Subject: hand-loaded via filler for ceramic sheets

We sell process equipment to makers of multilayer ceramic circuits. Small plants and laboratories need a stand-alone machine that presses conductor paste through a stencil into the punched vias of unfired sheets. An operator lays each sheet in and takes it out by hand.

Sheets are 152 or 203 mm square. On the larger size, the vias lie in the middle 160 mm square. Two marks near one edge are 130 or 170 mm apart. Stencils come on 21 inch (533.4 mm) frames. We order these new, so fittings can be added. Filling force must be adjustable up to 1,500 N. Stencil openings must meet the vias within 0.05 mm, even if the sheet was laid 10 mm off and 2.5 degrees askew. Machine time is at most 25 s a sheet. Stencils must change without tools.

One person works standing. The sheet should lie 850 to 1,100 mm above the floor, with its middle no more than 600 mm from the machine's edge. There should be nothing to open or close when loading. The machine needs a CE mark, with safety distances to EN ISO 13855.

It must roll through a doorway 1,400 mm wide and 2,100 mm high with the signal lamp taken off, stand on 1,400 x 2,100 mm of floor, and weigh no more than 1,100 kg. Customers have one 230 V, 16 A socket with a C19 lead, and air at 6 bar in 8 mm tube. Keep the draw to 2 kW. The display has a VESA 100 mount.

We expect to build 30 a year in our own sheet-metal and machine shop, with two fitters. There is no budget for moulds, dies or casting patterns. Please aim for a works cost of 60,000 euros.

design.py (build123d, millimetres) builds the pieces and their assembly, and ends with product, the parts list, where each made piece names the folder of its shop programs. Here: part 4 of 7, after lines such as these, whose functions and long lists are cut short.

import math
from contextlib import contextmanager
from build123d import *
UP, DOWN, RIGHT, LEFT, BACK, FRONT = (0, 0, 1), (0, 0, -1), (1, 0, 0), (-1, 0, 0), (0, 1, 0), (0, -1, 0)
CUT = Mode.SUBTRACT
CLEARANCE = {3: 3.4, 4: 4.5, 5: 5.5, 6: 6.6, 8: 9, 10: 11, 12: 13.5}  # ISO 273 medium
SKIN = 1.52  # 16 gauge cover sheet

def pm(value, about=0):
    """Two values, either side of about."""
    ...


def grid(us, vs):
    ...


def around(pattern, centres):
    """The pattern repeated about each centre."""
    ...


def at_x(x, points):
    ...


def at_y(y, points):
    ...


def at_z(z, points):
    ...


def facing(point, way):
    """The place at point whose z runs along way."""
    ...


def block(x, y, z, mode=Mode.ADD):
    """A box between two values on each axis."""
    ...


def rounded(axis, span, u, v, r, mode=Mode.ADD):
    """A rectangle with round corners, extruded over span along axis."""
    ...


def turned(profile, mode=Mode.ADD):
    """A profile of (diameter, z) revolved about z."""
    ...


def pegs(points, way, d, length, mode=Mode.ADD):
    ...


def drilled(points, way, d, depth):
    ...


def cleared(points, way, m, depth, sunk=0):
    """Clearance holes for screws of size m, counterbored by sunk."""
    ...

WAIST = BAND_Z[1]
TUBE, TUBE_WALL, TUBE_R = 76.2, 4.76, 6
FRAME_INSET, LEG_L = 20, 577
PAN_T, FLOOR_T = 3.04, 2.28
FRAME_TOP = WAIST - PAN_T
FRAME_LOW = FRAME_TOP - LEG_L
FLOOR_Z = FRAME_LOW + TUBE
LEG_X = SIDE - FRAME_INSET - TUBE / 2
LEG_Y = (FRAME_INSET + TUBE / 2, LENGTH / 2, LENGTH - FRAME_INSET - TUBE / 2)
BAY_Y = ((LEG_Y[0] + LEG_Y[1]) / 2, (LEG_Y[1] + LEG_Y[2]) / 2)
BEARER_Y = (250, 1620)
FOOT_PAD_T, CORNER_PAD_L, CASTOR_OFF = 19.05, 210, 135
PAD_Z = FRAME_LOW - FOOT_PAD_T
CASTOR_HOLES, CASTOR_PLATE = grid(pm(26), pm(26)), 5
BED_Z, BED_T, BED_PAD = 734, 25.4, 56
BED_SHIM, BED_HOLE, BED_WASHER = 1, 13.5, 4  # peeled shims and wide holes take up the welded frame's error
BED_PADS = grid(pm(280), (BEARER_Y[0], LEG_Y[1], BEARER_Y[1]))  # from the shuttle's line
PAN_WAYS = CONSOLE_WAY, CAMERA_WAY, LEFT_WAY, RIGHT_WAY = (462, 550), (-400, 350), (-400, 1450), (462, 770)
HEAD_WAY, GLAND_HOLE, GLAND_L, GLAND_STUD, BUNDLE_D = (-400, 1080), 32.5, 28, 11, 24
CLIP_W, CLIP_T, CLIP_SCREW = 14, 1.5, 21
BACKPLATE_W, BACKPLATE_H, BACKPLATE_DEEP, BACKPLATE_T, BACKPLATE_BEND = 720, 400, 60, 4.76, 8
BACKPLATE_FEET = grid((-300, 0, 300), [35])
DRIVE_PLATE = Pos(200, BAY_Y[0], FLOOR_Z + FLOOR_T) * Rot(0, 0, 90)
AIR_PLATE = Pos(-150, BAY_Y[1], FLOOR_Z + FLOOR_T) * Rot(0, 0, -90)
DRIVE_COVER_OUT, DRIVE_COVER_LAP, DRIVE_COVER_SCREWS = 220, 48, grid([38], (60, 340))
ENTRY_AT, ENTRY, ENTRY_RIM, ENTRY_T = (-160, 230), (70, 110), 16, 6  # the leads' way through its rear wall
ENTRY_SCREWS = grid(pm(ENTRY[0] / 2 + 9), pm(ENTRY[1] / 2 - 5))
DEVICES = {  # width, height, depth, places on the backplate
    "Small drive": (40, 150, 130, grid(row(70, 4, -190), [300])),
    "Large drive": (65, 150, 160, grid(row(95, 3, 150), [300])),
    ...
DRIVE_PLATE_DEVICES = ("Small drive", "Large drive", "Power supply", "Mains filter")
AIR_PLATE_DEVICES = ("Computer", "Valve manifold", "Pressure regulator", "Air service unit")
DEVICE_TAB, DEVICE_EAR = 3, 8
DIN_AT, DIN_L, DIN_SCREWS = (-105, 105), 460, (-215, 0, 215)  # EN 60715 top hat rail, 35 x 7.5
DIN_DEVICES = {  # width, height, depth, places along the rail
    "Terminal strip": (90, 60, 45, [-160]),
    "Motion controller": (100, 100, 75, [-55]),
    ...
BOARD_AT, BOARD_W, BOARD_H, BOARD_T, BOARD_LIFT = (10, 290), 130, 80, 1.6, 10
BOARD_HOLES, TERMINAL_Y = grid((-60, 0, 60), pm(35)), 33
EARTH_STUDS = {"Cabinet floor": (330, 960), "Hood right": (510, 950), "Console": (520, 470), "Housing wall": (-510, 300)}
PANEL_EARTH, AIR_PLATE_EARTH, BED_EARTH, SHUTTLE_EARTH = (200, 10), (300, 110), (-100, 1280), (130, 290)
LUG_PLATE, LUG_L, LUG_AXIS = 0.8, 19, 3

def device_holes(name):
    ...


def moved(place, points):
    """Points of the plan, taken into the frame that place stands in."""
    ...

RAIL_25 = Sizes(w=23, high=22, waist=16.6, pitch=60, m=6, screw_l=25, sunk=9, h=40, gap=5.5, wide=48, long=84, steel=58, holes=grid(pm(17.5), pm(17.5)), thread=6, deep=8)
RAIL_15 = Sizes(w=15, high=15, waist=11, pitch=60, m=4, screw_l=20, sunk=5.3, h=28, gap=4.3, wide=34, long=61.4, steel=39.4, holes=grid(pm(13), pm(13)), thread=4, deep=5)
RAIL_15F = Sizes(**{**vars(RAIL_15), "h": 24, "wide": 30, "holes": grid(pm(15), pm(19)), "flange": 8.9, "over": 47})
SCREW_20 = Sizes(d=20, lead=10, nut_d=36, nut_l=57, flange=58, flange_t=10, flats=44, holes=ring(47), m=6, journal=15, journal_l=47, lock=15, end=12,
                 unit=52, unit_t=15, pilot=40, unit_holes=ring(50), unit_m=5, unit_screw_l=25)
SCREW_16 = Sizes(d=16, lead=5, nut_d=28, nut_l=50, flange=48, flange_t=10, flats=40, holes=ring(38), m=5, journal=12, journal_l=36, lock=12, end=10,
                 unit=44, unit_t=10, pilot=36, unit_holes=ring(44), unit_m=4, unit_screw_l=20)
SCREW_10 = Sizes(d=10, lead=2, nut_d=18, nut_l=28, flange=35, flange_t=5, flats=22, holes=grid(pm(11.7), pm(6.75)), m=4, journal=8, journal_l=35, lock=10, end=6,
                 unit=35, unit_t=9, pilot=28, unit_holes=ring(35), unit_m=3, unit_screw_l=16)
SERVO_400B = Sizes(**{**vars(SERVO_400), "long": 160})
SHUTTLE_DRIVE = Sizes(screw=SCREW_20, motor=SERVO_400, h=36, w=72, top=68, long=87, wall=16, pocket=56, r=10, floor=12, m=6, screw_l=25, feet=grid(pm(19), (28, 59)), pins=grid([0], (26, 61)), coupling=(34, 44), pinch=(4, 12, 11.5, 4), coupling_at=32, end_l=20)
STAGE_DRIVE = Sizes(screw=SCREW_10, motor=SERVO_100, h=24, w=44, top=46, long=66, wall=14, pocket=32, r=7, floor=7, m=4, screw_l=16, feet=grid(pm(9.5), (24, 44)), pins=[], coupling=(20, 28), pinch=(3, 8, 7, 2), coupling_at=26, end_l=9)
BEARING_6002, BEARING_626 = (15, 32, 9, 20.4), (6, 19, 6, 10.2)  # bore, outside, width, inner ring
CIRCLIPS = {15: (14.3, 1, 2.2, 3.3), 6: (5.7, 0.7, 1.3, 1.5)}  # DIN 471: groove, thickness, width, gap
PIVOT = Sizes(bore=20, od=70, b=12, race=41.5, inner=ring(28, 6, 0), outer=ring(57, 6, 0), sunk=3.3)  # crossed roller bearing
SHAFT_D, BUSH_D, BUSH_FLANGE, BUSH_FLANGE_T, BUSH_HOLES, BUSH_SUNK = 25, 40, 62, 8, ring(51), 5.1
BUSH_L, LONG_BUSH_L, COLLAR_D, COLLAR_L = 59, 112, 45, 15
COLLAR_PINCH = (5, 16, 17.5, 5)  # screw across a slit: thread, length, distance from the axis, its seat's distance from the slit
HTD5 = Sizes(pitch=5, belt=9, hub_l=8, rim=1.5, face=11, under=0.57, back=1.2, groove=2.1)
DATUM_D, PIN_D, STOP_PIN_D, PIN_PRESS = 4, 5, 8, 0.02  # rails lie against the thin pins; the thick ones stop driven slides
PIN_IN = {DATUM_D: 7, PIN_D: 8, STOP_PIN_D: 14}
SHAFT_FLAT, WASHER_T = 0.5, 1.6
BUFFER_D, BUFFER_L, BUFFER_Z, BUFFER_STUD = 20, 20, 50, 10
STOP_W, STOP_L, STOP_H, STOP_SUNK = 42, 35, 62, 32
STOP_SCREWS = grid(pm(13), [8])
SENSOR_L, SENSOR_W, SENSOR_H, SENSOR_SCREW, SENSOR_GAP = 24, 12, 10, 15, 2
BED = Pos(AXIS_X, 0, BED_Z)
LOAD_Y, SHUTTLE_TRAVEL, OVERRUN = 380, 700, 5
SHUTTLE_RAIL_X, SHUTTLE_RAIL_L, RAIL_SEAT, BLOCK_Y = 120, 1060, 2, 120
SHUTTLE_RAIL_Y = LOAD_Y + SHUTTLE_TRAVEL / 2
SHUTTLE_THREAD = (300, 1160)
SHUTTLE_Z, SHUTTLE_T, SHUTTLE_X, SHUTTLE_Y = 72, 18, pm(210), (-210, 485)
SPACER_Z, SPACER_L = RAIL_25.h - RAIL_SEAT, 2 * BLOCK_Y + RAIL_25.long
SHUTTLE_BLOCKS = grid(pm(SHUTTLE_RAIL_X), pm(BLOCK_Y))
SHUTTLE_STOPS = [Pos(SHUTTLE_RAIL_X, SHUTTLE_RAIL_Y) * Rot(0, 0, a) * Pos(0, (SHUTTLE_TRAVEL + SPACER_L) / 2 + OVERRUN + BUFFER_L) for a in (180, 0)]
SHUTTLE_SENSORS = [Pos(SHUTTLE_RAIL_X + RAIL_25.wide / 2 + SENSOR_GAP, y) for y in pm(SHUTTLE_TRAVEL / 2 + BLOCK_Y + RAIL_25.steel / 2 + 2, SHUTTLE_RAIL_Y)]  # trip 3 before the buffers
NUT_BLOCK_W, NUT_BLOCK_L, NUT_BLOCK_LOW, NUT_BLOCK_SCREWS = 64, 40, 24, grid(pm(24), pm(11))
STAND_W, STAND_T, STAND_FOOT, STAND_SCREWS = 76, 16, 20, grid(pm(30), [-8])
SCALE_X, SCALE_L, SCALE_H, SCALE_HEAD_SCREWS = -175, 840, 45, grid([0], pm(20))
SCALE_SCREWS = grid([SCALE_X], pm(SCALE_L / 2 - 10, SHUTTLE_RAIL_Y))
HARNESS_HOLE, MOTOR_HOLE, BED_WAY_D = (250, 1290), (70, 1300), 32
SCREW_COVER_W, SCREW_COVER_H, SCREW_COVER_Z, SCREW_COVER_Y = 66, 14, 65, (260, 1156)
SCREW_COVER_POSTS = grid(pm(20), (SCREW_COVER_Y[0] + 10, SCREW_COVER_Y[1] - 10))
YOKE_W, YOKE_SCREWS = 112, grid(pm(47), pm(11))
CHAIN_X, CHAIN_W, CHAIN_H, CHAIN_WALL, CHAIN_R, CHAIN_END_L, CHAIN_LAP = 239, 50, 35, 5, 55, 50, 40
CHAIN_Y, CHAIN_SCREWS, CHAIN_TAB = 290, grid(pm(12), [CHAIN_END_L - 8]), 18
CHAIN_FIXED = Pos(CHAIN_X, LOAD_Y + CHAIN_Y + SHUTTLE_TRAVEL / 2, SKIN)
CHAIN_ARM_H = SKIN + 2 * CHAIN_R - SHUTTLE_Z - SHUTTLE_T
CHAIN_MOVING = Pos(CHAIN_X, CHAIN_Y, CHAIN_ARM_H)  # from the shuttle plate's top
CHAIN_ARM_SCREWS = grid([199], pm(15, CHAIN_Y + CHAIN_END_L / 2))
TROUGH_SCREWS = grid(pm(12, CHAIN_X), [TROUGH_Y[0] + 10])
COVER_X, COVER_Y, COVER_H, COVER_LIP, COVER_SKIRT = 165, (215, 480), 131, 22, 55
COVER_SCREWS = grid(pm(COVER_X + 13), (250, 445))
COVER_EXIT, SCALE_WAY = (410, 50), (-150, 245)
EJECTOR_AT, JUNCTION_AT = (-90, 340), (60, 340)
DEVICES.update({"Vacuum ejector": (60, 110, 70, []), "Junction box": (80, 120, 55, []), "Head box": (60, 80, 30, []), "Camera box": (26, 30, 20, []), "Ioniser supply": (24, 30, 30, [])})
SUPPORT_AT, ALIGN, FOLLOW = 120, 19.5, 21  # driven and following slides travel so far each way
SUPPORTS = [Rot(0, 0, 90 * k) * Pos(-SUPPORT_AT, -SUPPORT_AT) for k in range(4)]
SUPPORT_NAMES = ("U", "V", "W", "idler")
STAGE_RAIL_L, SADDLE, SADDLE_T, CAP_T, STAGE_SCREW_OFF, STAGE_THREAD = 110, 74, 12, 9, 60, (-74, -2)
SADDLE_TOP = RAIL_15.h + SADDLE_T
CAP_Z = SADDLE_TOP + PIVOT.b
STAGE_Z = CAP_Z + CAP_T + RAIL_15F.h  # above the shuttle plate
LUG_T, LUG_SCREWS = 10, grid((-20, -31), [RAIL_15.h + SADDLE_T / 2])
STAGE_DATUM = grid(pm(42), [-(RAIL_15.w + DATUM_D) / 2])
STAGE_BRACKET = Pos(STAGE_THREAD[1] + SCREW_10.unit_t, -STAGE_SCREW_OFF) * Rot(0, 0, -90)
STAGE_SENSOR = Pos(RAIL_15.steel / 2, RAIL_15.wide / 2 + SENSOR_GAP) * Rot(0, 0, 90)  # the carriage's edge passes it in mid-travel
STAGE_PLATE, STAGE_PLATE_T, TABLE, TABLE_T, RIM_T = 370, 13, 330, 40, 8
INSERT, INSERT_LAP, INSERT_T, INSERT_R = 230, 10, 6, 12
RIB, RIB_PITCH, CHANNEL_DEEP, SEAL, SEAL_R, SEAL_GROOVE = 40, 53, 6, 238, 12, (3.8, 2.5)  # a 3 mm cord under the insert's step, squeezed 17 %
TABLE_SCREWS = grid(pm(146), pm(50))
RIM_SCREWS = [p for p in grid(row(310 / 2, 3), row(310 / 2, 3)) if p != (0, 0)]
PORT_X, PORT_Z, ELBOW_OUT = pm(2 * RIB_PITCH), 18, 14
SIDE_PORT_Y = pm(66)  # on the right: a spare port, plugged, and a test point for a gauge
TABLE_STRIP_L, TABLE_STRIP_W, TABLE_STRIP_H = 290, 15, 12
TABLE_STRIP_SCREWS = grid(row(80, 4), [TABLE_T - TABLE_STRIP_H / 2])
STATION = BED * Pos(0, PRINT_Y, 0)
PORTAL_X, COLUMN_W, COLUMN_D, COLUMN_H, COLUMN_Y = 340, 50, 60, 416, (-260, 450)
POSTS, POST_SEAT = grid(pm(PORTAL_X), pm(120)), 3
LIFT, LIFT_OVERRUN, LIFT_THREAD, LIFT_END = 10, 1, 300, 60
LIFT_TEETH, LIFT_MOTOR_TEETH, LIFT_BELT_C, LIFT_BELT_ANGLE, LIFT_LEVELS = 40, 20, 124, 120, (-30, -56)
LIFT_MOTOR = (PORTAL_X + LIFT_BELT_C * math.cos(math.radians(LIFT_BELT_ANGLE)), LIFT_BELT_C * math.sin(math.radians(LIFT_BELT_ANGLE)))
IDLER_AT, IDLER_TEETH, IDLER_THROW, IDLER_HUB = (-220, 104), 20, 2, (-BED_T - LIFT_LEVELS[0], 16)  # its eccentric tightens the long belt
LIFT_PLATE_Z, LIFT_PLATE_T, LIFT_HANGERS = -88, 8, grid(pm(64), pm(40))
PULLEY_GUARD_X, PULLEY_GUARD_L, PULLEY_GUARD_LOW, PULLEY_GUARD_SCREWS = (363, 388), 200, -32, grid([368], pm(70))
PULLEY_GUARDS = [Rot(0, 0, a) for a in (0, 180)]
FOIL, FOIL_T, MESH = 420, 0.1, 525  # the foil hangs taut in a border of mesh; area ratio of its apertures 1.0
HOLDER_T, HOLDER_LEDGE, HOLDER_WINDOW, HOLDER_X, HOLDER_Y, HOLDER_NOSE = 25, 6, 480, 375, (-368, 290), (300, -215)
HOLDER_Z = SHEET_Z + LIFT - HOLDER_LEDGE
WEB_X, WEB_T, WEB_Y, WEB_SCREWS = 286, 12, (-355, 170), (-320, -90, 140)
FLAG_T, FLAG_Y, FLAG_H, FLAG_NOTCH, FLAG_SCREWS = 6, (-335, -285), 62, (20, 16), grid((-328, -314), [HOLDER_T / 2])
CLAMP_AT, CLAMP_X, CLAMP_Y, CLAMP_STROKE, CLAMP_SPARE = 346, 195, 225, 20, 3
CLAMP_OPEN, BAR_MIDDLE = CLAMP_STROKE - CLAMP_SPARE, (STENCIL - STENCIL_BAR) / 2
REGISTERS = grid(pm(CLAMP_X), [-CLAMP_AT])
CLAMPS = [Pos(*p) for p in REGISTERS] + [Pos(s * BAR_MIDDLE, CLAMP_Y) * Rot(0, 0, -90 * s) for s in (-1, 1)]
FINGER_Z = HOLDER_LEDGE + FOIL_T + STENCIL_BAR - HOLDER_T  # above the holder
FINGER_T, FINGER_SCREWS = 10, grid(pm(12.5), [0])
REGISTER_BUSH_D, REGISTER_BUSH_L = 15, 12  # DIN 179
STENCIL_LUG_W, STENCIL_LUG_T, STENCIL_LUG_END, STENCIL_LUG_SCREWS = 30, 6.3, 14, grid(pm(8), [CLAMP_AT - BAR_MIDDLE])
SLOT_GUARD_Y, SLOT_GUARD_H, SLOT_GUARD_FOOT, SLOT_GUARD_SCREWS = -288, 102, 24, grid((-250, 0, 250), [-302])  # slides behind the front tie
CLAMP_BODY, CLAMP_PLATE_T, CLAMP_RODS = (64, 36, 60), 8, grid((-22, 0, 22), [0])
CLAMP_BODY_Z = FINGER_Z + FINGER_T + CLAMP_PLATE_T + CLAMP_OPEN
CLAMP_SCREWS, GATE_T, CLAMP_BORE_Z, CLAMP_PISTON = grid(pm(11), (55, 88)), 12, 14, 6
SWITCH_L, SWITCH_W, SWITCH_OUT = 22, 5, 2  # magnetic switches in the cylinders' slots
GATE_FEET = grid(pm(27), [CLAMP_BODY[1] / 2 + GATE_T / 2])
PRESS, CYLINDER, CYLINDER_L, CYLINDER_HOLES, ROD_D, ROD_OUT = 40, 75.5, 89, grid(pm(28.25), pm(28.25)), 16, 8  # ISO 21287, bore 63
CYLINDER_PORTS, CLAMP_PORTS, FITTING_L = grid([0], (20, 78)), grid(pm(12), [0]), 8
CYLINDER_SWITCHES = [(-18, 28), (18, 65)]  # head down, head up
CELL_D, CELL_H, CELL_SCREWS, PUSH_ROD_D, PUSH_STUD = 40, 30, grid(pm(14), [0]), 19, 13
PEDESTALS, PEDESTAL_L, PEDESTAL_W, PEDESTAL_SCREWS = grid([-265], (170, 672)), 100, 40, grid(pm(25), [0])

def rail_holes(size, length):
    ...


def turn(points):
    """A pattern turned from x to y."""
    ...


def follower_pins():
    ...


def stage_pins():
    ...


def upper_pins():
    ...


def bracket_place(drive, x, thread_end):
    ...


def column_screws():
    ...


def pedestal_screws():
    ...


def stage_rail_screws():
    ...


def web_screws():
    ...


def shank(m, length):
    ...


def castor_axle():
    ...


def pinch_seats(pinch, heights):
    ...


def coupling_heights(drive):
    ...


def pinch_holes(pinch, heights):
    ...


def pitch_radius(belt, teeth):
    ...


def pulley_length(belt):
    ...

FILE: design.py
def toothed_rim(belt, teeth):
    d = 2 * (pitch_radius(belt, teeth) - belt.under)
    with BuildSketch(Plane.XY.offset(belt.rim)) as sketch:
        Circle(d / 2)
        with PolarLocations(d / 2 - belt.groove + 0.3 * belt.pitch, teeth):
            Circle(0.3 * belt.pitch, mode=CUT)
        with PolarLocations(d / 2, teeth):
            Rectangle(2 * belt.groove - 0.6 * belt.pitch, 0.58 * belt.pitch, mode=CUT)
    extrude(sketch.sketch, amount=belt.face)
    pegs([(0, 0, 0), (0, 0, belt.rim + belt.face)], UP, d + 2 * belt.pitch, belt.rim)


def make_pulley(belt, teeth, bore):
    top = belt.face + 2 * belt.rim
    with BuildPart() as pulley:
        toothed_rim(belt, teeth)
        pegs([(0, 0, top)], UP, bore + 12, belt.hub_l)
        drilled([(0, 0, 0)], UP, bore, pulley_length(belt))
        drilled([(0, 0, top + belt.hub_l / 2)], RIGHT, 4, bore / 2 + 6)
    return pulley.part


def make_idler_wheel():
    with BuildPart() as wheel:
        toothed_rim(HTD5, IDLER_TEETH)
        drilled([(0, 0, 0)], UP, 15.05, pulley_length(HTD5))
    return wheel.part


def make_idler_hub():
    (foot, top), wide = (-IDLER_HUB[0], IDLER_HUB[1]), HTD5.face + 2 * HTD5.rim + 0.05
    with BuildPart() as hub:
        turned([(0, foot), (20, foot), (20, -0.05), (15, -0.05), (15, wide), (20, wide), (20, top), (0, top)])
        cleared([(IDLER_THROW, 0, foot)], UP, 6, top - foot)
    return hub.part


def make_belt(belt, *wheels):
    """Round wheels of (x, y, teeth), listed anticlockwise; its teeth, which lie in theirs, are left out"""
    circles = [(Vector(x, y), pitch_radius(belt, teeth)) for x, y, teeth in wheels]
    runs = list(zip(circles, circles[1:] + circles[:1]))
    outward = [(b - a).normalized().rotate(Axis.Z, -math.degrees(math.acos((ra - rb) / (b - a).length))) for (a, ra), (b, rb) in runs]
    with BuildPart() as loop:
        with BuildSketch(Plane.XY.offset(belt.rim + (belt.face - belt.belt) / 2)):
            for off, mode in ((belt.back, Mode.ADD), (-belt.under, CUT)):
                with BuildLine():
                    for ((a, ra), (b, rb)), side, next_side in zip(runs, outward, outward[1:] + outward[:1]):
                        run = Line(a + side * (ra + off), b + side * (rb + off))
                        TangentArc(run @ 1, b + next_side * (rb + off), tangent=run % 1)
                make_face(mode=mode)
        extrude(amount=belt.belt)
    return loop.part


def make_bush(length):
    bore, end = SHAFT_D + 0.05, BUSH_FLANGE_T - length
    with BuildPart() as bush:
        turned([(bore, BUSH_FLANGE_T), (BUSH_FLANGE, BUSH_FLANGE_T), (BUSH_FLANGE, 0), (BUSH_D, 0), (BUSH_D, end), (bore, end)])
        drilled(at_z(BUSH_FLANGE_T, BUSH_HOLES), DOWN, CLEARANCE[5], BUSH_FLANGE_T)
        drilled(at_z(BUSH_FLANGE_T, BUSH_HOLES), DOWN, 9, BUSH_SUNK)
    return bush.part


def make_collar():
    with BuildPart() as collar:
        turned([(SHAFT_D, 0), (COLLAR_D, 0), (COLLAR_D, COLLAR_L), (SHAFT_D, COLLAR_L)])
        block((0, COLLAR_D), pm(0.8), (0, COLLAR_L), CUT)
        pinch_holes(COLLAR_PINCH, [COLLAR_L / 2])
    return collar.part


def make_buffer():
    with BuildPart() as buffer:
        turned(shank(6, BUFFER_STUD) + [(BUFFER_D, 0), (BUFFER_D, BUFFER_L - 2), (BUFFER_D - 4, BUFFER_L), (0, BUFFER_L)])
    return buffer.part


def make_press_cylinder():
    with BuildPart() as cylinder:
        rounded("z", (0, CYLINDER_L), pm(CYLINDER / 2), pm(CYLINDER / 2), 7)
        drilled([(0, 0, 17)], UP, 63, PRESS + 15)
        drilled([(0, 0, 0)], UP, ROD_D + 0.1, 17)
        drilled(at_z(0, CYLINDER_HOLES), UP, 8, 16.5)
        pegs(at_y(CYLINDER / 2, CYLINDER_PORTS), BACK, 12, FITTING_L)
        for x, z in CYLINDER_SWITCHES:
            block(pm(SWITCH_W / 2, x), (CYLINDER / 2, CYLINDER / 2 + SWITCH_OUT), pm(SWITCH_L / 2, z))
    return cylinder.part


def make_press_piston():
    with BuildPart() as piston:
        turned([(10, -ROD_OUT), (ROD_D, -ROD_OUT), (ROD_D, PRESS + 17), (62.9, PRESS + 17), (62.9, PRESS + 32), (0, PRESS + 32), (0, 16 - ROD_OUT), (10, 16 - ROD_OUT)])
    return piston.part


def make_load_cell():
    with BuildPart() as cell:
        turned([(0, 0), (CELL_D, 0), (CELL_D, CELL_H - 6), (PUSH_ROD_D, CELL_H - 4), (PUSH_ROD_D, CELL_H), (10, CELL_H), (10, CELL_H + 13), (0, CELL_H + 13)])
        drilled(at_z(0, CELL_SCREWS), UP, 5, 10)
    return cell.part


def make_clamp_cylinder():
    w, deep, high = CLAMP_BODY
    with BuildPart() as cylinder:
        rounded("z", (0, high), pm(w / 2), pm(deep / 2), 2)
        drilled(at_z(0, CLAMP_RODS[::2]), UP, 12.1, high - 2)
        drilled([(0, 0, 0)], UP, 10.1, CLAMP_BORE_Z)
        drilled([(0, 0, CLAMP_BORE_Z)], UP, 20, CLAMP_STROKE + CLAMP_PISTON)
        drilled([(x, deep / 2, z - CLAMP_BODY_Z) for x, z in CLAMP_SCREWS], FRONT, 5, 9)
        pegs(at_z(high, CLAMP_PORTS), UP, 10, FITTING_L)
        for x in pm(SWITCH_W):  # shut and open
            block(pm(SWITCH_W / 2, x), (-deep / 2 - SWITCH_OUT, -deep / 2), pm(SWITCH_L / 2, CLAMP_BORE_Z + CLAMP_PISTON + CLAMP_OPEN * (x > 0)))
    return cylinder.part


def make_clamp_slide():
    w, deep, high = CLAMP_BODY
    with BuildPart() as slide:
        rounded("z", (-CLAMP_OPEN - CLAMP_PLATE_T, -CLAMP_OPEN), pm(w / 2 - 1), pm(deep / 2 - 2), 2)
        pegs(at_z(-CLAMP_OPEN, CLAMP_RODS[::2]), UP, 12, high - 4)
        pegs([(0, 0, -CLAMP_OPEN)], UP, 10, CLAMP_STROKE + CLAMP_BORE_Z)
        pegs([(0, 0, CLAMP_BORE_Z + CLAMP_SPARE)], UP, 19.9, CLAMP_PISTON)
        drilled(at_z(-CLAMP_OPEN, FINGER_SCREWS), DOWN, 5, CLAMP_PLATE_T)
    return slide.part


# ---------------------------------------------------------------- where each copy stands, and the order in which it goes in
# Screws on moving bodies, set screws, shoulder screws and push rods go in with thread locker.
places, bodies, joins, joints, stops, loops, couples, drives = {}, {"frame": []}, [], [], [], [], [], []
earths = {}  # each earth lead's ring terminal
steps = [[]]
HERE = [Location()]


def listed(vector):
    return [round(v, 4) + 0 for v in vector]


class Site:
    """A frame to place pieces in, and the body that they move with."""

    def __init__(self, frame, body="frame"):
        self.frame, self.body = frame, body

    def at(self, place, body=None):
        return Site(self.frame * place, body or self.body)

    def on(self, body):
        return Site(self.frame, body)

    def point(self, point=(0, 0, 0)):
        return listed((self.frame * Pos(*point)).position)

    def way(self, way):
        return listed((self.frame * Pos(*way)).position - self.frame.position)

    def copies(self, piece, spots=HERE):
        """Places copies, and gives their names."""
        before = len(places.setdefault(piece, []))
        places[piece] += [self.frame * spot for spot in spots]
        names = [f"{piece}-{before + k + 1}" for k in range(len(spots))]
        bodies.setdefault(self.body, []).extend(names)
        return names

    def step(self, names, *moves):
        """One step of the assembly; the moves lead from the place outward, each a way and a length."""
        if len(moves) > 2:
            steps[-1].append({"put": names, "path": [listed(Vector(self.way(way)) * far) for way, far in zip(moves[::2], moves[1::2])]})
        else:
            steps[-1].append({"put": names, **({"from": self.way(moves[0]), "travel": moves[1]} if moves else {})})
        return names

    def put(self, piece, spots=HERE, *moves):
        return self.step(self.copies(piece, spots), *moves)

    def stand(self, piece, points, way, travel=30):
        """Copies whose axis runs along way, put on from that side."""
        return self.put(piece, [facing(p, way) for p in points], way, travel)

    def screws(self, m, length, points, way, head="Cap", sunk=0):
        """Screws whose heads seat sunk below the points, and whose shanks run along way."""
        out = tuple(-v for v in way)
        return self.stand(f"{head} screw M{m}x{length}", [Vector(p) + Vector(way) * sunk for p in points], out, length + sunk + 3)

    @contextmanager
    def group(self, name, *moves):
        """What is placed inside is built aside, then put in as one."""
        steps.append([])
        yield
        inner = steps.pop()
        steps[-1].append({"group": name, "steps": inner})
        self.step([f"@{name}"], *moves)

    def joint(self, name, kind, moves, axis, travel=None, at=(0, 0, 0), ends=(), **more):
        joints.append({"name": name, "type": kind, "on": self.body, "moves": moves, "at": self.point(at), "axis": self.way(axis), **({"range": list(travel)} if travel else {}), **more})
        stops.extend({"joint": name, "at": end, "between": pair} for end, pair in zip(travel or (), ends))


FRAME = Site(Location())


def join(kind, names, *others):
    joins.extend([name, other, kind] for name in names for other in others)


def spots(points):
    return [Pos(*p) for p in points]


def weld(name, *others):
    join("weld", name, *others)
    return name[0]


def clinch_nuts(site, m, sheet, points, way):
    join("press", site.stand(f"Clinch nut M{m}", points, way, 10), sheet)


def washer_screws(site, length, points, way):
    """M6 screws over wide holes."""
    out = Vector(way) * -1
    site.stand("Washer M6", points, tuple(out), 10)
    site.screws(6, length, [Vector(p) + out * WASHER_T for p in points], way)


def earth_stud(site, sheet):
    """The site lies on the sheet's far face."""
    join("press", site.put("Earth stud", HERE, DOWN, 12), sheet)


def earth_lug(site, part, on_stud=True):
    """On bare metal, under a nut or screw that holds nothing else."""
    earths[part], = site.put("Ring terminal", HERE, UP, 12)
    if on_stud:
        site.stand("Flange nut M4", [(0, 0, LUG_PLATE)], UP, 12)
    else:
        site.screws(4, 6, [(0, 0, LUG_PLATE)], DOWN)


def on_stud(name, z):
    return FRAME.at(Pos(*EARTH_STUDS[name], z) * Rot(0, 0, -90 if name in ("Hood right", "Cabinet floor") else 90))


def gland(site, sheet_t, *onward):
    site.put("Cable gland", HERE, UP, 20)
    site.put("Lock nut M32", [facing((0, 0, -sheet_t), DOWN)], DOWN, *(onward or [15]))


def cable_clip(site):
    site.put("Cable clip", HERE, UP, 20)
    site.screws(4, 10, [(0, CLIP_SCREW, 2 * CLIP_T)], DOWN)


def chain_end(site):
    site.put("Chain end", HERE, UP, 50)
    site.screws(4, 10, at_z(CHAIN_WALL, CHAIN_SCREWS), DOWN, "Button", 2.5)


def devices(site, name, screw_l=10):
    for centre in DEVICES[name][3] or [(0, 0)]:
        site.put(name, [Pos(*centre)], UP, DEVICES[name][2] + 20)
    site.screws(4, screw_l, at_z(DEVICE_TAB, around(device_holes(name), DEVICES[name][3] or [(0, 0)])), DOWN)


def sensors(site, where, way=UP):
    for place in where:
        site.at(place).put("Sensor", HERE, way, 20)
        site.at(place).screws(3, 16, [(SENSOR_SCREW, 0, SENSOR_H)], DOWN)


def dowels(site, points, way, plate, d=PIN_D):
    pins = site.stand(f"Dowel {d}", [Vector(p) - Vector(way) * PIN_IN[d] for p in points], way)
    join("press", pins, plate)
    return pins


def bumpers(site, points, plate):
    pins = dowels(site, at_z(0, points), UP, plate, STOP_PIN_D)
    sleeves = site.put("Bumper", spots(points), UP, 60)
    joins.extend([sleeve, pin, "press"] for sleeve, pin in zip(sleeves, pins))
    return sleeves


def guide(site, name, size, length, body, blocks=(0,)):
    """A rail along the site's x, screwed down, with its carriages run on from the -x end."""
    site.put(f"{name} rail", HERE, UP, 60)
    site.screws(size.m, size.screw_l, at_z(size.high, grid(rail_holes(size, length), [0])), DOWN, sunk=size.sunk)
    return [site.on(body).put(f"{name} carriage", [Pos(x, 0)], LEFT, length / 2 + x + size.long / 2 + 2, UP, 60)[0] for x in sorted(blocks, reverse=True)]


def end_stops(site, where):
    """Blocks with rubber buffers at both ends of a slide."""
    buffers = []
    for place in where:
        with site.group(f"stop {len(places.get('Stop block', [])) + 1}", UP, 80):
            site.at(place).put("Stop block")
            buffers += site.at(place).stand("Buffer", [(0, 0, BUFFER_Z)], FRONT)
        site.at(place).screws(6, 40, at_z(STOP_H, STOP_SCREWS), DOWN, sunk=STOP_SUNK)
    return buffers


def support_unit(site, size, body):
    """The site's z runs along the screw, from its shoulder."""
    site.step(site.copies(f"Support unit {size.d}") + site.on(body).copies(f"Support sleeve {size.d}"), DOWN, size.journal_l + 5)
    site.screws(size.unit_m, size.unit_screw_l, at_z(0, size.unit_holes), UP)


def servo(site, name, size, body):
    """The site's z runs along the shaft, from the flange."""
    parts = site.step(site.copies(f"{name} servo") + site.on(body).copies(f"{name} servo shaft"), DOWN, size.shaft_l + 5)
    site.screws(size.m, size.screw_l, at_z(-size.flange, size.holes), UP)
    return parts

def floating_bearing(site, number, bearing, shoulder, shaft):
    """Its inner ring is held between shoulder and circlip; the outer ring is free to slide in its stand."""
    bore, z = bearing[0], shoulder - bearing[2]
    rings = site.step(site.copies(f"Bearing {number} inner", [Pos(0, 0, z)]) + site.on("frame").copies(f"Bearing {number} outer", [Pos(0, 0, z)]), DOWN, 20)
    join("press", rings[:1], shaft)
    join("snap", site.put(f"Circlip {bore}", [Pos(0, 0, z - CIRCLIPS[bore][1])], DOWN, 10), shaft)


def driven(joint, motor, torque, size, speed, ratio=1, **more):
    """A servo's force at a ball screw's nut, at 90 % efficiency."""
    force = round(0.9 * 2000 * math.pi * torque * ratio / size.lead, -1)
    drives.append({"joint": joint, "by": motor, "rated": force, "peak": 3 * force, "speed": speed, **more})


def screw_follows(site, name, size, shaft, nut, along=1):
    site.joint(f"{name} screw", "hinge", f"{name} screw", UP)
    couples.append({"follows": f"{name} screw", "drive": name, "ratio": -along * 360 / size.lead, "between": [shaft, nut], "unit": True})


@contextmanager
def screw_drive(site, name, kind, drive, speed, base=None):
    """Bracket, support unit, coupling and servo; the screw with its nut goes in between."""
    axis, turning, parts = site.at(facing((0, -drive.screw.unit_t, drive.h), BACK)), f"{name} screw", []
    if drive.pins:
        dowels(site, at_z(0, drive.pins), UP, base, DATUM_D)
    site.put(f"{kind} bracket", HERE, UP, 100)
    site.screws(drive.m, drive.screw_l, at_z(drive.floor, drive.feet), DOWN)
    support_unit(axis, drive.screw, turning)
    yield axis.on(turning), parts
    hub = site.at(facing((0, drive.coupling_at, drive.h), BACK), turning)
    coupling = hub.put(f"{kind} coupling", HERE, UP, drive.long)
    motor = servo(site.at(facing((0, drive.long, drive.h), FRONT) * Rot(0, 0, -90 if drive is SHUTTLE_DRIVE else 0)), kind, drive.motor, turning)
    hub.screws(*drive.pinch[:2], pinch_seats(drive.pinch, coupling_heights(drive)), BACK)
    join("clamp", coupling, parts[0], motor[1])
    screw_follows(axis, name, drive.screw, *parts)
    driven(name, motor, drive.motor.torque, drive.screw, speed)


def long_screw(site, name, kind, drive, x, thread, nut_y, stand_z, stand_screw_l, speed, base):
    """A 20 mm screw along y, with its nut block and end stand."""
    moving, length = site.at(Pos(x, nut_y, drive.h), name), thread[1] - thread[0]
    with screw_drive(site.at(bracket_place(drive, x, thread[1])), name, kind, drive, speed, base) as (axis, parts):
        with site.group(f"{name} screw", FRONT, 72, UP, 120):
            parts += axis.step(axis.copies(f"{kind} screw") + moving.copies(f"{kind} nut", [facing((0, -NUT_BLOCK_L / 2, 0), BACK)]))
            moving.put(f"{kind} nut block", HERE, BACK, length + 100)
            moving.screws(6, 20, at_y(-NUT_BLOCK_L / 2 - SCREW_20.flange_t, SCREW_20.holes), BACK)
            floating_bearing(axis, 6002, BEARING_6002, -length, parts[0])
        stand = site.at(Pos(x, thread[0], stand_z))
        stand.put("End stand", HERE, FRONT, 25, UP, 80)
        stand.screws(6, stand_screw_l, at_z(STAND_FOOT, STAND_SCREWS), DOWN)


def pulley(site, name, belt, bore, flat=0, way=UP, travel=90):
    site.put(name, HERE, way, travel)
    site.screws(4, 6, [(bore / 2 + 6 - flat, 0, pulley_length(belt) - belt.hub_l / 2)], LEFT, "Set")
    return f"{name}-{len(places[name])}"


def belt_on(site, name):
    steps[-1].append({"put": site.copies(name), "in_place": "wound"})
    return f"{name}-1"


def build_frame():
    low, top, middle = FRAME_LOW + TUBE / 2, FRAME_TOP - TUBE / 2, LEG_Y[1]
    legs = dict(zip(grid((-1, 1), range(3)), FRAME.put("Leg", [Pos(x, y, (low + top) / 2) * Rot(0, 90, 0) for x, y in grid(pm(LEG_X), LEG_Y)])))
    for z in (low, top):
        long = {(s, k): weld(FRAME.put("Long rail", [Pos(s * LEG_X, BAY_Y[k], z) * Rot(0, 0, 90 * s)], (s, 0, 0), 100), legs[s, k], legs[s, k + 1]) for s, k in grid((-1, 1), (0, 1))}
        cross = [weld(FRAME.put("Cross rail" if k == 1 else "End rail", [Pos(0, LEG_Y[k], z) * Rot(0, 0, 180 * (k == 2))], UP, LEG_L + 20), legs[-1, k], legs[1, k]) for k in range(3)]
        if z == low:
            with FRAME.group("floor", UP, LEG_L):
                floor = FRAME.put("Cabinet floor", [Pos(0, 0, FLOOR_Z)])
                clinch_nuts(FRAME, 5, *floor, at_z(FLOOR_Z, moved(DRIVE_PLATE, BACKPLATE_FEET) + moved(AIR_PLATE, BACKPLATE_FEET)), DOWN)
                earth_stud(on_stud("Cabinet floor", FLOOR_Z), *floor)
            weld(floor, *long.values(), *cross)
            for s, k in legs:
                weld(FRAME.put("Foot pad" if k == 1 else "Corner pad", [Pos(s * LEG_X, LEG_Y[k], PAD_Z) * Rot(0, 0, 180 * (k == 2))], DOWN, 30), legs[s, k])
    bearers = [weld(FRAME.put("Cross rail", [Pos(0, y, top)], UP, 100), long[-1, k], long[1, k]) for k, y in enumerate(BEARER_Y)]
    for x, y in moved(BED, BED_PADS):
        weld(FRAME.put("Bed pad", [Pos(x, y, FRAME_TOP)], UP, 30), cross[1] if abs(y - middle) < 1 else bearers[y > middle])
    weld(FRAME.put("Waist pan", HERE, UP, 80), *long.values(), *cross, *bearers)
    for x, y in grid(pm(LEG_X), LEG_Y):
        with FRAME.group(f"foot {len(places.get('Foot', [])) + 1}", DOWN, 60):
            FRAME.put("Foot", [Pos(x, y)])
            FRAME.stand("Lock nut M16", [(x, y, PAD_Z - 8)], UP, 70)
    for x, k in grid(pm(LEG_X), (0, 2)):
        castor = FRAME.at(Pos(x, LEG_Y[k], PAD_Z) * Rot(0, 0, 90 * k) * Pos(0, CASTOR_OFF) * Rot(0, 0, 180))
        castor.step(castor.copies("Castor") + castor.copies("Castor wheel", [facing((0, *castor_axle()), RIGHT)]), DOWN, 120)
        castor.screws(8, 20, at_z(-CASTOR_PLATE, CASTOR_HOLES), UP)
    FRAME.stand("Pan grommet", at_z(WAIST, PAN_WAYS), UP, 10)
    gland(FRAME.at(Pos(*HEAD_WAY, WAIST)), PAN_T, 150, LEFT, 300)
    earth_lug(on_stud("Cabinet floor", FLOOR_Z + FLOOR_T), "frame")


def build_cabinet():
    for frame, plate, names, side in ((DRIVE_PLATE, "Drive backplate", DRIVE_PLATE_DEVICES, RIGHT), (AIR_PLATE, "Air backplate", AIR_PLATE_DEVICES, LEFT)):
        face = FRAME.at(frame * Rot(90, 0, 0))
        with FRAME.group(plate.lower(), UP, 5, side, 700):
            FRAME.put(plate, [frame])
            for name in names:
                devices(face, name, 8)
            if frame is DRIVE_PLATE:
                din = face.at(Pos(*DIN_AT))
                rail = din.put("DIN rail", HERE, UP, 20)
                din.screws(4, 6, at_z(1, grid(DIN_SCREWS, [0])), DOWN, "Button")
                for name, (*_, along) in DIN_DEVICES.items():
                    join("snap", din.put(name, spots(grid(along, [0])), UP, 180), *rail)
            else:
                board = face.at(Pos(*BOARD_AT))
                board.stand("Board standoff", at_z(0, BOARD_HOLES), UP, 10)
                board.put("Output board", [Pos(0, 0, BOARD_LIFT)], UP, 80)
                board.screws(3, 6, at_z(BOARD_LIFT + BOARD_T, BOARD_HOLES), DOWN)
                earth_lug(face.at(Pos(*AIR_PLATE_EARTH) * Rot(0, 0, 180)), "air backplate", False)
        FRAME.at(frame).screws(5, 10, at_z(BACKPLATE_T, BACKPLATE_FEET), DOWN)
    plate, wall_x = FRAME.at(DRIVE_PLATE), BACKPLATE_W / 2 + SKIN
    with plate.group("drive cover", FRONT, 700):
        plate.put("Drive cover")
        entry = plate.at(facing((wall_x - SKIN, *ENTRY_AT), LEFT))
        entry.put("Cable entry", HERE, UP, 20)
        entry.screws(4, 6, at_z(-SKIN, ENTRY_SCREWS), UP, "Button")
    for s in (-1, 1):
        plate.screws(4, 6, at_x(s * wall_x, DRIVE_COVER_SCREWS), (-s, 0, 0), "Button")


def build_bed():
    bed, station = FRAME.at(BED), FRAME.at(STATION)
    bed.stand("Bed shim", at_z(-BED_T - BED_SHIM, BED_PADS), UP, 10)
    with bed.group("bed", UP, 400):
        bed.put("Bed")
        for name, y in zip(("Front column", "Rear column"), COLUMN_Y):
            station.put(name, spots(grid(pm(PORTAL_X), [y])), UP, 30)
        station.put("Lift post", spots(at_z(-POST_SEAT, POSTS)), UP, 30)
        FRAME.put("Pedestal", spots(at_z(BED_Z, PEDESTALS)), UP, 30)
        station.screws(8, 40, at_z(-BED_T, column_screws() + POSTS), UP)
        FRAME.screws(8, 40, at_z(BED_Z - BED_T, pedestal_screws()), UP)
        lift_drive(station)
        earth_lug(bed.at(facing((*BED_EARTH, -BED_T), DOWN)), "bed", False)
    bed.stand("Bed washer", at_z(0, BED_PADS), UP, 10)
    bed.screws(8, 40, at_z(BED_WASHER, BED_PADS), DOWN)
    join("press", bed.put("Cable bush", spots([HARNESS_HOLE, MOTOR_HOLE]), UP, 40), "Bed-1")
    bed.put("Chain trough", HERE, UP, 40)
    bed.screws(4, 10, at_z(SKIN, TROUGH_SCREWS), DOWN, "Button")
    chain_end(bed.at(CHAIN_FIXED))
    for side in PULLEY_GUARDS:
        station.at(side).put("Pulley guard", HERE, UP, 40)
        station.at(side).screws(4, 6, at_z(SKIN, PULLEY_GUARD_SCREWS), DOWN, "Button")


def lift_drive(station):
    """Two screws, tied by a long belt; a short belt comes from the motor."""
    below = lambda x, y, z: station.at(facing((x, y, z), DOWN))
    shafts, wheels = {}, {}
    for name, x in zip(("left lift", "lift"), pm(PORTAL_X)):
        axis, turning = below(x, 0, SCREW_16.unit_t), f"{name} screw"
        with axis.group(f"{name} screw", DOWN, 130):  # the lock nut is tightened on the bench
            shafts[name] = axis.step(axis.on(turning).copies("Lift screw") + station.on("lift").copies("Lift nut", [Pos(x, 0, HOLDER_Z)]))
            axis.step(axis.copies("Support unit 16") + axis.on(turning).copies("Support sleeve 16"), UP, SCREW_16.journal_l + LIFT_END + 5)
        axis.screws(SCREW_16.unit_m, SCREW_16.unit_screw_l, at_z(0, SCREW_16.unit_holes), UP)
        wheels[name] = pulley(below(x, 0, LIFT_LEVELS[0]).on(turning), "Lift pulley", HTD5, SCREW_16.end, SHAFT_FLAT)
    idler = below(*IDLER_AT, LIFT_LEVELS[0])
    _, idler_wheel = idler.step(idler.copies("Idler hub") + idler.on("lift idler").copies("Idler wheel"), UP, 30)
    idler.screws(6, 30, [(IDLER_THROW, 0, IDLER_HUB[1])], DOWN)
    long_belt = belt_on(below(-PORTAL_X, 0, LIFT_LEVELS[0]), "Long belt")
    wheel = pulley(below(PORTAL_X, 0, LIFT_LEVELS[1]).on("lift screw"), "Lift pulley", HTD5, SCREW_16.end, SHAFT_FLAT)
    plate = station.at(Pos(*LIFT_MOTOR, LIFT_PLATE_Z))
    plate.put("Hanger", spots(at_z(LIFT_PLATE_T, LIFT_HANGERS)), DOWN, 80)
    with plate.group("lift motor", DOWN, 80):
        plate.put("Lift motor plate")
        motor = servo(plate, "Lift", SERVO_400B, "lift motor")
        pinion = pulley(below(*LIFT_MOTOR, LIFT_LEVELS[1]).on("lift motor"), "Lift motor pulley", HTD5, SERVO_400B.shaft, SHAFT_FLAT, DOWN, 40)
    washer_screws(plate, 75, at_z(0, LIFT_HANGERS), UP)
    short_belt = belt_on(below(PORTAL_X, 0, LIFT_LEVELS[1]).at(Rot(0, 0, -LIFT_BELT_ANGLE)), "Short belt")
    screw_follows(station.at(Pos(PORTAL_X, 0)), "lift", SCREW_16, *shafts["lift"])
    station.joint("left lift screw", "hinge", "left lift screw", UP, at=(-PORTAL_X, 0, 0))
    plate.joint("lift motor", "hinge", "lift motor", UP)
    couples.append({"follows": "left lift screw", "drive": "lift screw", "between": [wheels["left lift"], wheels["lift"]], "belt": long_belt})
    station.joint("lift idler", "hinge", "lift idler", UP, at=(*IDLER_AT, 0))
    couples.append({"follows": "lift idler", "drive": "lift screw", "between": [idler_wheel, wheels["lift"]], "belt": long_belt})
    couples.append({"follows": "lift motor", "drive": "lift screw", "between": [pinion, wheel], "belt": short_belt})
    driven("lift", motor, SERVO_400B.torque, SCREW_16, 10, LIFT_TEETH / LIFT_MOTOR_TEETH, brake=True)


def build_shuttle():
    bed = FRAME.at(BED)
    shuttle = bed.at(Pos(0, LOAD_Y), "shuttle")
    top = shuttle.at(Pos(0, 0, SHUTTLE_Z + SHUTTLE_T))
    for x in pm(SHUTTLE_RAIL_X):
        guide(bed.at(Pos(x, SHUTTLE_RAIL_Y, -RAIL_SEAT) * Rot(0, 0, 90)), "Shuttle", RAIL_25, SHUTTLE_RAIL_L, "shuttle", pm(BLOCK_Y, LOAD_Y - SHUTTLE_RAIL_Y))
    long_screw(bed, "shuttle", "Shuttle", SHUTTLE_DRIVE, 0, SHUTTLE_THREAD, LOAD_Y, 0, 30, 500, "Bed-1")
    buffers = end_stops(bed, SHUTTLE_STOPS)
    bed.stand("Cover standoff", at_z(0, SCREW_COVER_POSTS), UP, 80)
    bed.put("Screw cover", HERE, UP, 40)
    bed.screws(4, 6, at_z(SCREW_COVER_Z + SKIN, SCREW_COVER_POSTS), DOWN, "Button")
    sensors(bed, SHUTTLE_SENSORS)
    bed.step(bed.copies("Linear scale", [Pos(SCALE_X, SHUTTLE_RAIL_Y)]) + shuttle.copies("Scale head", [Pos(SCALE_X, 0)]), UP, 100)
    bed.screws(4, 20, at_z(10, SCALE_SCREWS), DOWN)
    spacers = shuttle.put("Shuttle spacer", spots(at_z(SPACER_Z, grid(pm(SHUTTLE_RAIL_X), [0]))), UP, 60)
    plate, = top.put("Shuttle plate", HERE, UP, 420)
    top.screws(6, 50, at_z(0, around(RAIL_25.holes, SHUTTLE_BLOCKS)), DOWN, sunk=8.5)
    top.screws(6, 20, at_z(0, YOKE_SCREWS), DOWN, sunk=8.5)
    top.screws(4, 20, at_z(0, around(SCALE_HEAD_SCREWS, [(SCALE_X, 0)])), DOWN, sunk=5)
    bed.joint("shuttle", "slide", "shuttle", BACK, (-OVERRUN, SHUTTLE_TRAVEL + OVERRUN), (0, LOAD_Y, RAIL_25.high), [[spacers[1], buffer] for buffer in buffers])
    build_stage(top, plate)
    devices(top.at(Pos(*EJECTOR_AT)), "Vacuum ejector")
    devices(top.at(Pos(*JUNCTION_AT)), "Junction box")
    earth_lug(top.at(Pos(*SHUTTLE_EARTH) * Rot(0, 0, 90)), "shuttle", False)
    with top.group("shuttle cover", UP, 150):
        top.put("Shuttle cover")
        gland(top.at(facing((COVER_X, *COVER_EXIT), RIGHT)), SKIN)
    top.screws(4, 10, at_z(SKIN, COVER_SCREWS), DOWN, "Button")
    top.put("Chain arm", HERE, UP, 40)
    top.screws(5, 25, at_z(CHAIN_ARM_H, CHAIN_ARM_SCREWS), DOWN, sunk=6)
    chain_end(top.at(CHAIN_MOVING))


def build_stage(top, plate):
    """Each support: lower slide, pivot, upper slide at right angles. U and W push along x, V along y."""
    upper = {}
    for name, place in zip(SUPPORT_NAMES, SUPPORTS):
        site = top.at(place)
        saddle, cap = site.on(f"{name} saddle"), site.on(f"{name} cap")
        dowels(site, at_z(0, STAGE_DATUM), UP, plate, DATUM_D)
        carriage, = guide(site, "Stage", RAIL_15, STAGE_RAIL_L, saddle.body)
        if name == "idler":
            site.joint(name, "slide", saddle.body, RIGHT, pm(FOLLOW), ends=[[carriage, pin] for pin in dowels(site, at_z(0, follower_pins()), UP, plate)])
        else:
            sensors(site, [STAGE_SENSOR])
        saddle.put("Saddle", HERE, UP, 60)
        saddle.screws(4, 10, at_z(SADDLE_TOP, RAIL_15.holes), DOWN, sunk=6.5)
        if name != "idler":
            with screw_drive(site.at(STAGE_BRACKET), name, "Stage", STAGE_DRIVE, 20) as (axis, parts):
                lug = saddle.at(Pos(-SADDLE / 2 - LUG_T, 0))
                with site.group(f"{name} screw", LEFT, 50, UP, 80):
                    parts += axis.step(axis.copies("Stage screw") + lug.copies("Stage nut", [facing((0, -STAGE_SCREW_OFF, STAGE_DRIVE.h), RIGHT)]))
                    nut_lug, = lug.put("Nut lug", HERE, RIGHT, 110)
                    lug.screws(4, 12, at_x(-SCREW_10.flange_t, around(SCREW_10.holes, [(-STAGE_SCREW_OFF, STAGE_DRIVE.h)])), RIGHT)
                lug.screws(4, 20, at_x(0, LUG_SCREWS), RIGHT)
            site.joint(name, "slide", saddle.body, RIGHT, pm(ALIGN), ends=[[nut_lug, bumper] for bumper in bumpers(site, stage_pins(), plate)])
        site.step(saddle.copies("Pivot outer ring", [Pos(0, 0, SADDLE_TOP)]) + cap.copies("Pivot inner ring", [Pos(0, 0, SADDLE_TOP)]), UP, 40)
        saddle.screws(3, 16, at_z(CAP_Z, PIVOT.outer), DOWN, sunk=PIVOT.sunk)
        cap.put("Pivot cap", [Pos(0, 0, CAP_Z)], UP, 30)
        cap.screws(3, 12, at_z(CAP_Z + CAP_T, PIVOT.inner), DOWN, sunk=3.5)
        hung = Pos(0, 0, STAGE_Z) * Rot(0, 0, 90) * Rot(180, 0, 0)
        upper[name], = cap.put("Upper carriage", [hung], UP, 40)
        cap.screws(4, 16, at_z(CAP_Z + CAP_T + RAIL_15F.flange, turn(RAIL_15F.holes)), DOWN)
        site.on("table").put("Upper rail", [hung], FRONT, 100)
    table = top.at(Pos(0, 0, STAGE_Z), "table")
    with table.group("stage plate", UP, 60):
        stage_plate, = table.put("Stage plate")
        pins = {name: dowels(table.at(place), at_z(0, upper_pins()), DOWN, stage_plate) for name, place in zip(SUPPORT_NAMES, SUPPORTS)}
        for place in SUPPORTS:
            dowels(table.at(place * Rot(0, 0, 90)), at_z(0, STAGE_DATUM), DOWN, stage_plate, DATUM_D)
    for name, place in zip(SUPPORT_NAMES, SUPPORTS):
        site = top.at(place * Pos(0, 0, CAP_Z))
        table.at(place).screws(5, 12, at_z(STAGE_PLATE_T, turn(stage_rail_screws())), DOWN, sunk=7.5)
        ends = [[upper[name], pin] for pin in pins[name]]
        if name == "U":
            site.on("U saddle").joint("table turn", "hinge", "U cap", UP, pm(5))
            site.on("U cap").joint("U upper", "slide", "table", BACK, pm(FOLLOW), ends=ends[::-1])
        else:
            site.on("table").joint(f"{name} upper", "slide", f"{name} cap", BACK, pm(FOLLOW), ends=ends)
            loops.append({"between": [f"{name} cap", f"{name} saddle"], "at": site.point(), "axis": site.way(UP)})
    body = table.at(Pos(0, 0, STAGE_PLATE_T))
    face = body.at(Pos(0, 0, TABLE_T))
    with body.group("vacuum body", UP, 60):
        body.put("Vacuum body")
        body.stand("Elbow", at_y(-TABLE / 2, grid(PORT_X, [PORT_Z])), FRONT)
        for name, y in zip(("Port plug", "Test point"), SIDE_PORT_Y):
            body.stand(name, [(TABLE / 2, y, PORT_Z)], RIGHT)
        body.put("Table strip", [Pos(0, -TABLE / 2)], FRONT, 30)
        body.screws(4, 16, at_y(-TABLE / 2 - TABLE_STRIP_W, TABLE_STRIP_SCREWS), BACK, sunk=5)
    face.screws(6, 30, at_z(0, TABLE_SCREWS), DOWN, sunk=20)
    face.put("Table seal", [Pos(0, 0, -INSERT_T - SEAL_GROOVE[1])], UP, 20)
    insert = face.put("Porous insert", HERE, UP, 30)
    face.put("Table rim", HERE, UP, 30)
    face.screws(4, 12, at_z(RIM_T, RIM_SCREWS), DOWN, sunk=4.5)
    join("rests", face.put("Green sheet", [Pos(0, 0, RIM_T)], UP, 10), *insert)  # the vacuum holds it


def bushes(site, centres, screw_l=12, sleeves=None, long=False):
    """Ball bushes in a plate; their screws may pass it, into sleeves that stand at that height under it."""
    names = site.put("Long ball bush" if long else "Ball bush", spots(centres), UP, (LONG_BUSH_L if long else BUSH_L) + 10)
    if sleeves:
        site.put("Guide sleeve", spots(at_z(sleeves, centres)), DOWN, 40)
    site.screws(5, screw_l, at_z(BUSH_FLANGE_T, around(BUSH_HOLES, centres)), DOWN, sunk=BUSH_SUNK)
    return names


def collars(site, centres, z, shafts, travel):
    rings = [Pos(x, y, z) * Rot(0, 0, math.copysign(90, x)) for x, y in centres]
    names = site.put("Collar", rings, UP, travel)
    for place in rings:
        site.at(place).screws(*COLLAR_PINCH[:2], pinch_seats(COLLAR_PINCH, [COLLAR_L / 2]), BACK)
    joins.extend([name, shaft, "clamp"] for name, shaft in zip(names, shafts))
    return names


def build_holder():
    station = FRAME.at(STATION)
    holder, posts = station.at(Pos(0, 0, HOLDER_Z), "lift"), [f"Lift post-{k + 1}" for k in range(len(POSTS))]
    top, flange = holder.at(Pos(0, 0, HOLDER_T)), HOLDER_Z + HOLDER_T + BUSH_FLANGE_T
    lower = collars(station, POSTS, flange - LONG_BUSH_L - LIFT - LIFT_OVERRUN - COLLAR_L, posts, COLUMN_H)
    with holder.group("stencil holder", UP, 300):
        plate, = holder.put("Stencil holder")
        guides = bushes(top, POSTS, long=True)
        join("press", top.put("Register bush", spots(at_z(-REGISTER_BUSH_L, REGISTERS)), UP, 20), plate)
        top.put("Holder web", spots(grid(pm(WEB_X), [0])), UP, 60)
        holder.screws(6, 30, at_z(0, web_screws()), UP, sunk=7)
        stencil = holder.at(Pos(0, 0, HOLDER_LEDGE))
        with stencil.group("stencil", UP, 90):
            bars = [stencil.put("Stencil bar" if k else "Stencil front bar", [Pos(0, 0, FOIL_T) * Rot(0, 0, 90 * k)], UP, 40)[0] for k in range(4)]
            joins.extend([bars[k - 1], bars[k], "weld"] for k in range(4))
            mesh, _ = stencil.step(stencil.copies("Stencil mesh") + stencil.copies("Stencil foil"), DOWN, 20)
            join("glue", [mesh], *bars)
            join("crimp", top.stand("Rivet nut M5", at_z(FINGER_Z, around(STENCIL_LUG_SCREWS, REGISTERS)), UP), bars[0])
            lugs = top.put("Stencil lug", spots(at_z(FINGER_Z, REGISTERS)), UP, 20)
            top.screws(5, 16, at_z(FINGER_Z + STENCIL_LUG_T, around(STENCIL_LUG_SCREWS, REGISTERS)), DOWN, "Button")
        join("rests", [mesh], plate)  # the four air clamps press it on the ledge; open, they let it slide out to the rear
        top.put("Slot guard", HERE, UP, 30)
        top.screws(4, 10, at_z(SKIN, SLOT_GUARD_SCREWS), DOWN, "Button")
        holder.put("Lift flag", [Pos(HOLDER_NOSE[0], 0)], RIGHT, 20)
        holder.screws(4, 12, at_x(HOLDER_NOSE[0] + FLAG_T, FLAG_SCREWS), LEFT)
        for k, place in enumerate(CLAMPS):
            clamp, name = top.at(place), f"clamp {k + 1}"
            finger = clamp.on(name)
            with clamp.group(name, UP, 120):
                pair = clamp.step(clamp.copies("Clamp cylinder", [Pos(0, 0, CLAMP_BODY_Z)]) + finger.copies("Clamp slide", [Pos(0, 0, CLAMP_BODY_Z)]))
                tip, = finger.put("Clamp finger", [Pos(0, 0, FINGER_Z)], DOWN, 20)
                finger.screws(5, 10, at_z(FINGER_Z, FINGER_SCREWS), UP, sunk=5.5)
                if k < len(REGISTERS):
                    join("press", finger.put(("Register pin", "Diamond pin")[k], [Pos(0, 0, FINGER_Z)], DOWN, 20), tip)
                clamp.put("Clamp gate", HERE, BACK, 100)
                clamp.screws(5, 20, at_y(CLAMP_BODY[1] / 2 + GATE_T, CLAMP_SCREWS), FRONT)
            clamp.screws(6, 30, at_z(-HOLDER_T, GATE_FEET), UP, sunk=7)
            clamp.joint(name, "slide", name, UP, (0, CLAMP_OPEN), (0, 0, CLAMP_BODY_Z), [[tip, (*lugs, bars[3], bars[1])[k]], pair[::-1]])
            drives.append({"joint": name, "by": pair, "rated": 157, "peak": 188, "speed": 50})  # bore 20 at 5 and 6 bar
    holder.screws(5, 25, at_z(-SCREW_16.flange_t, around(SCREW_16.holes, grid(pm(PORTAL_X), [0]))), UP)
    upper = collars(station, POSTS, flange + LIFT + LIFT_OVERRUN, posts, 180)
    station.joint("lift", "slide", "lift", UP, pm(LIFT + LIFT_OVERRUN), (0, 0, HOLDER_Z), [[guides[0], lower[0]], [guides[0], upper[0]]])
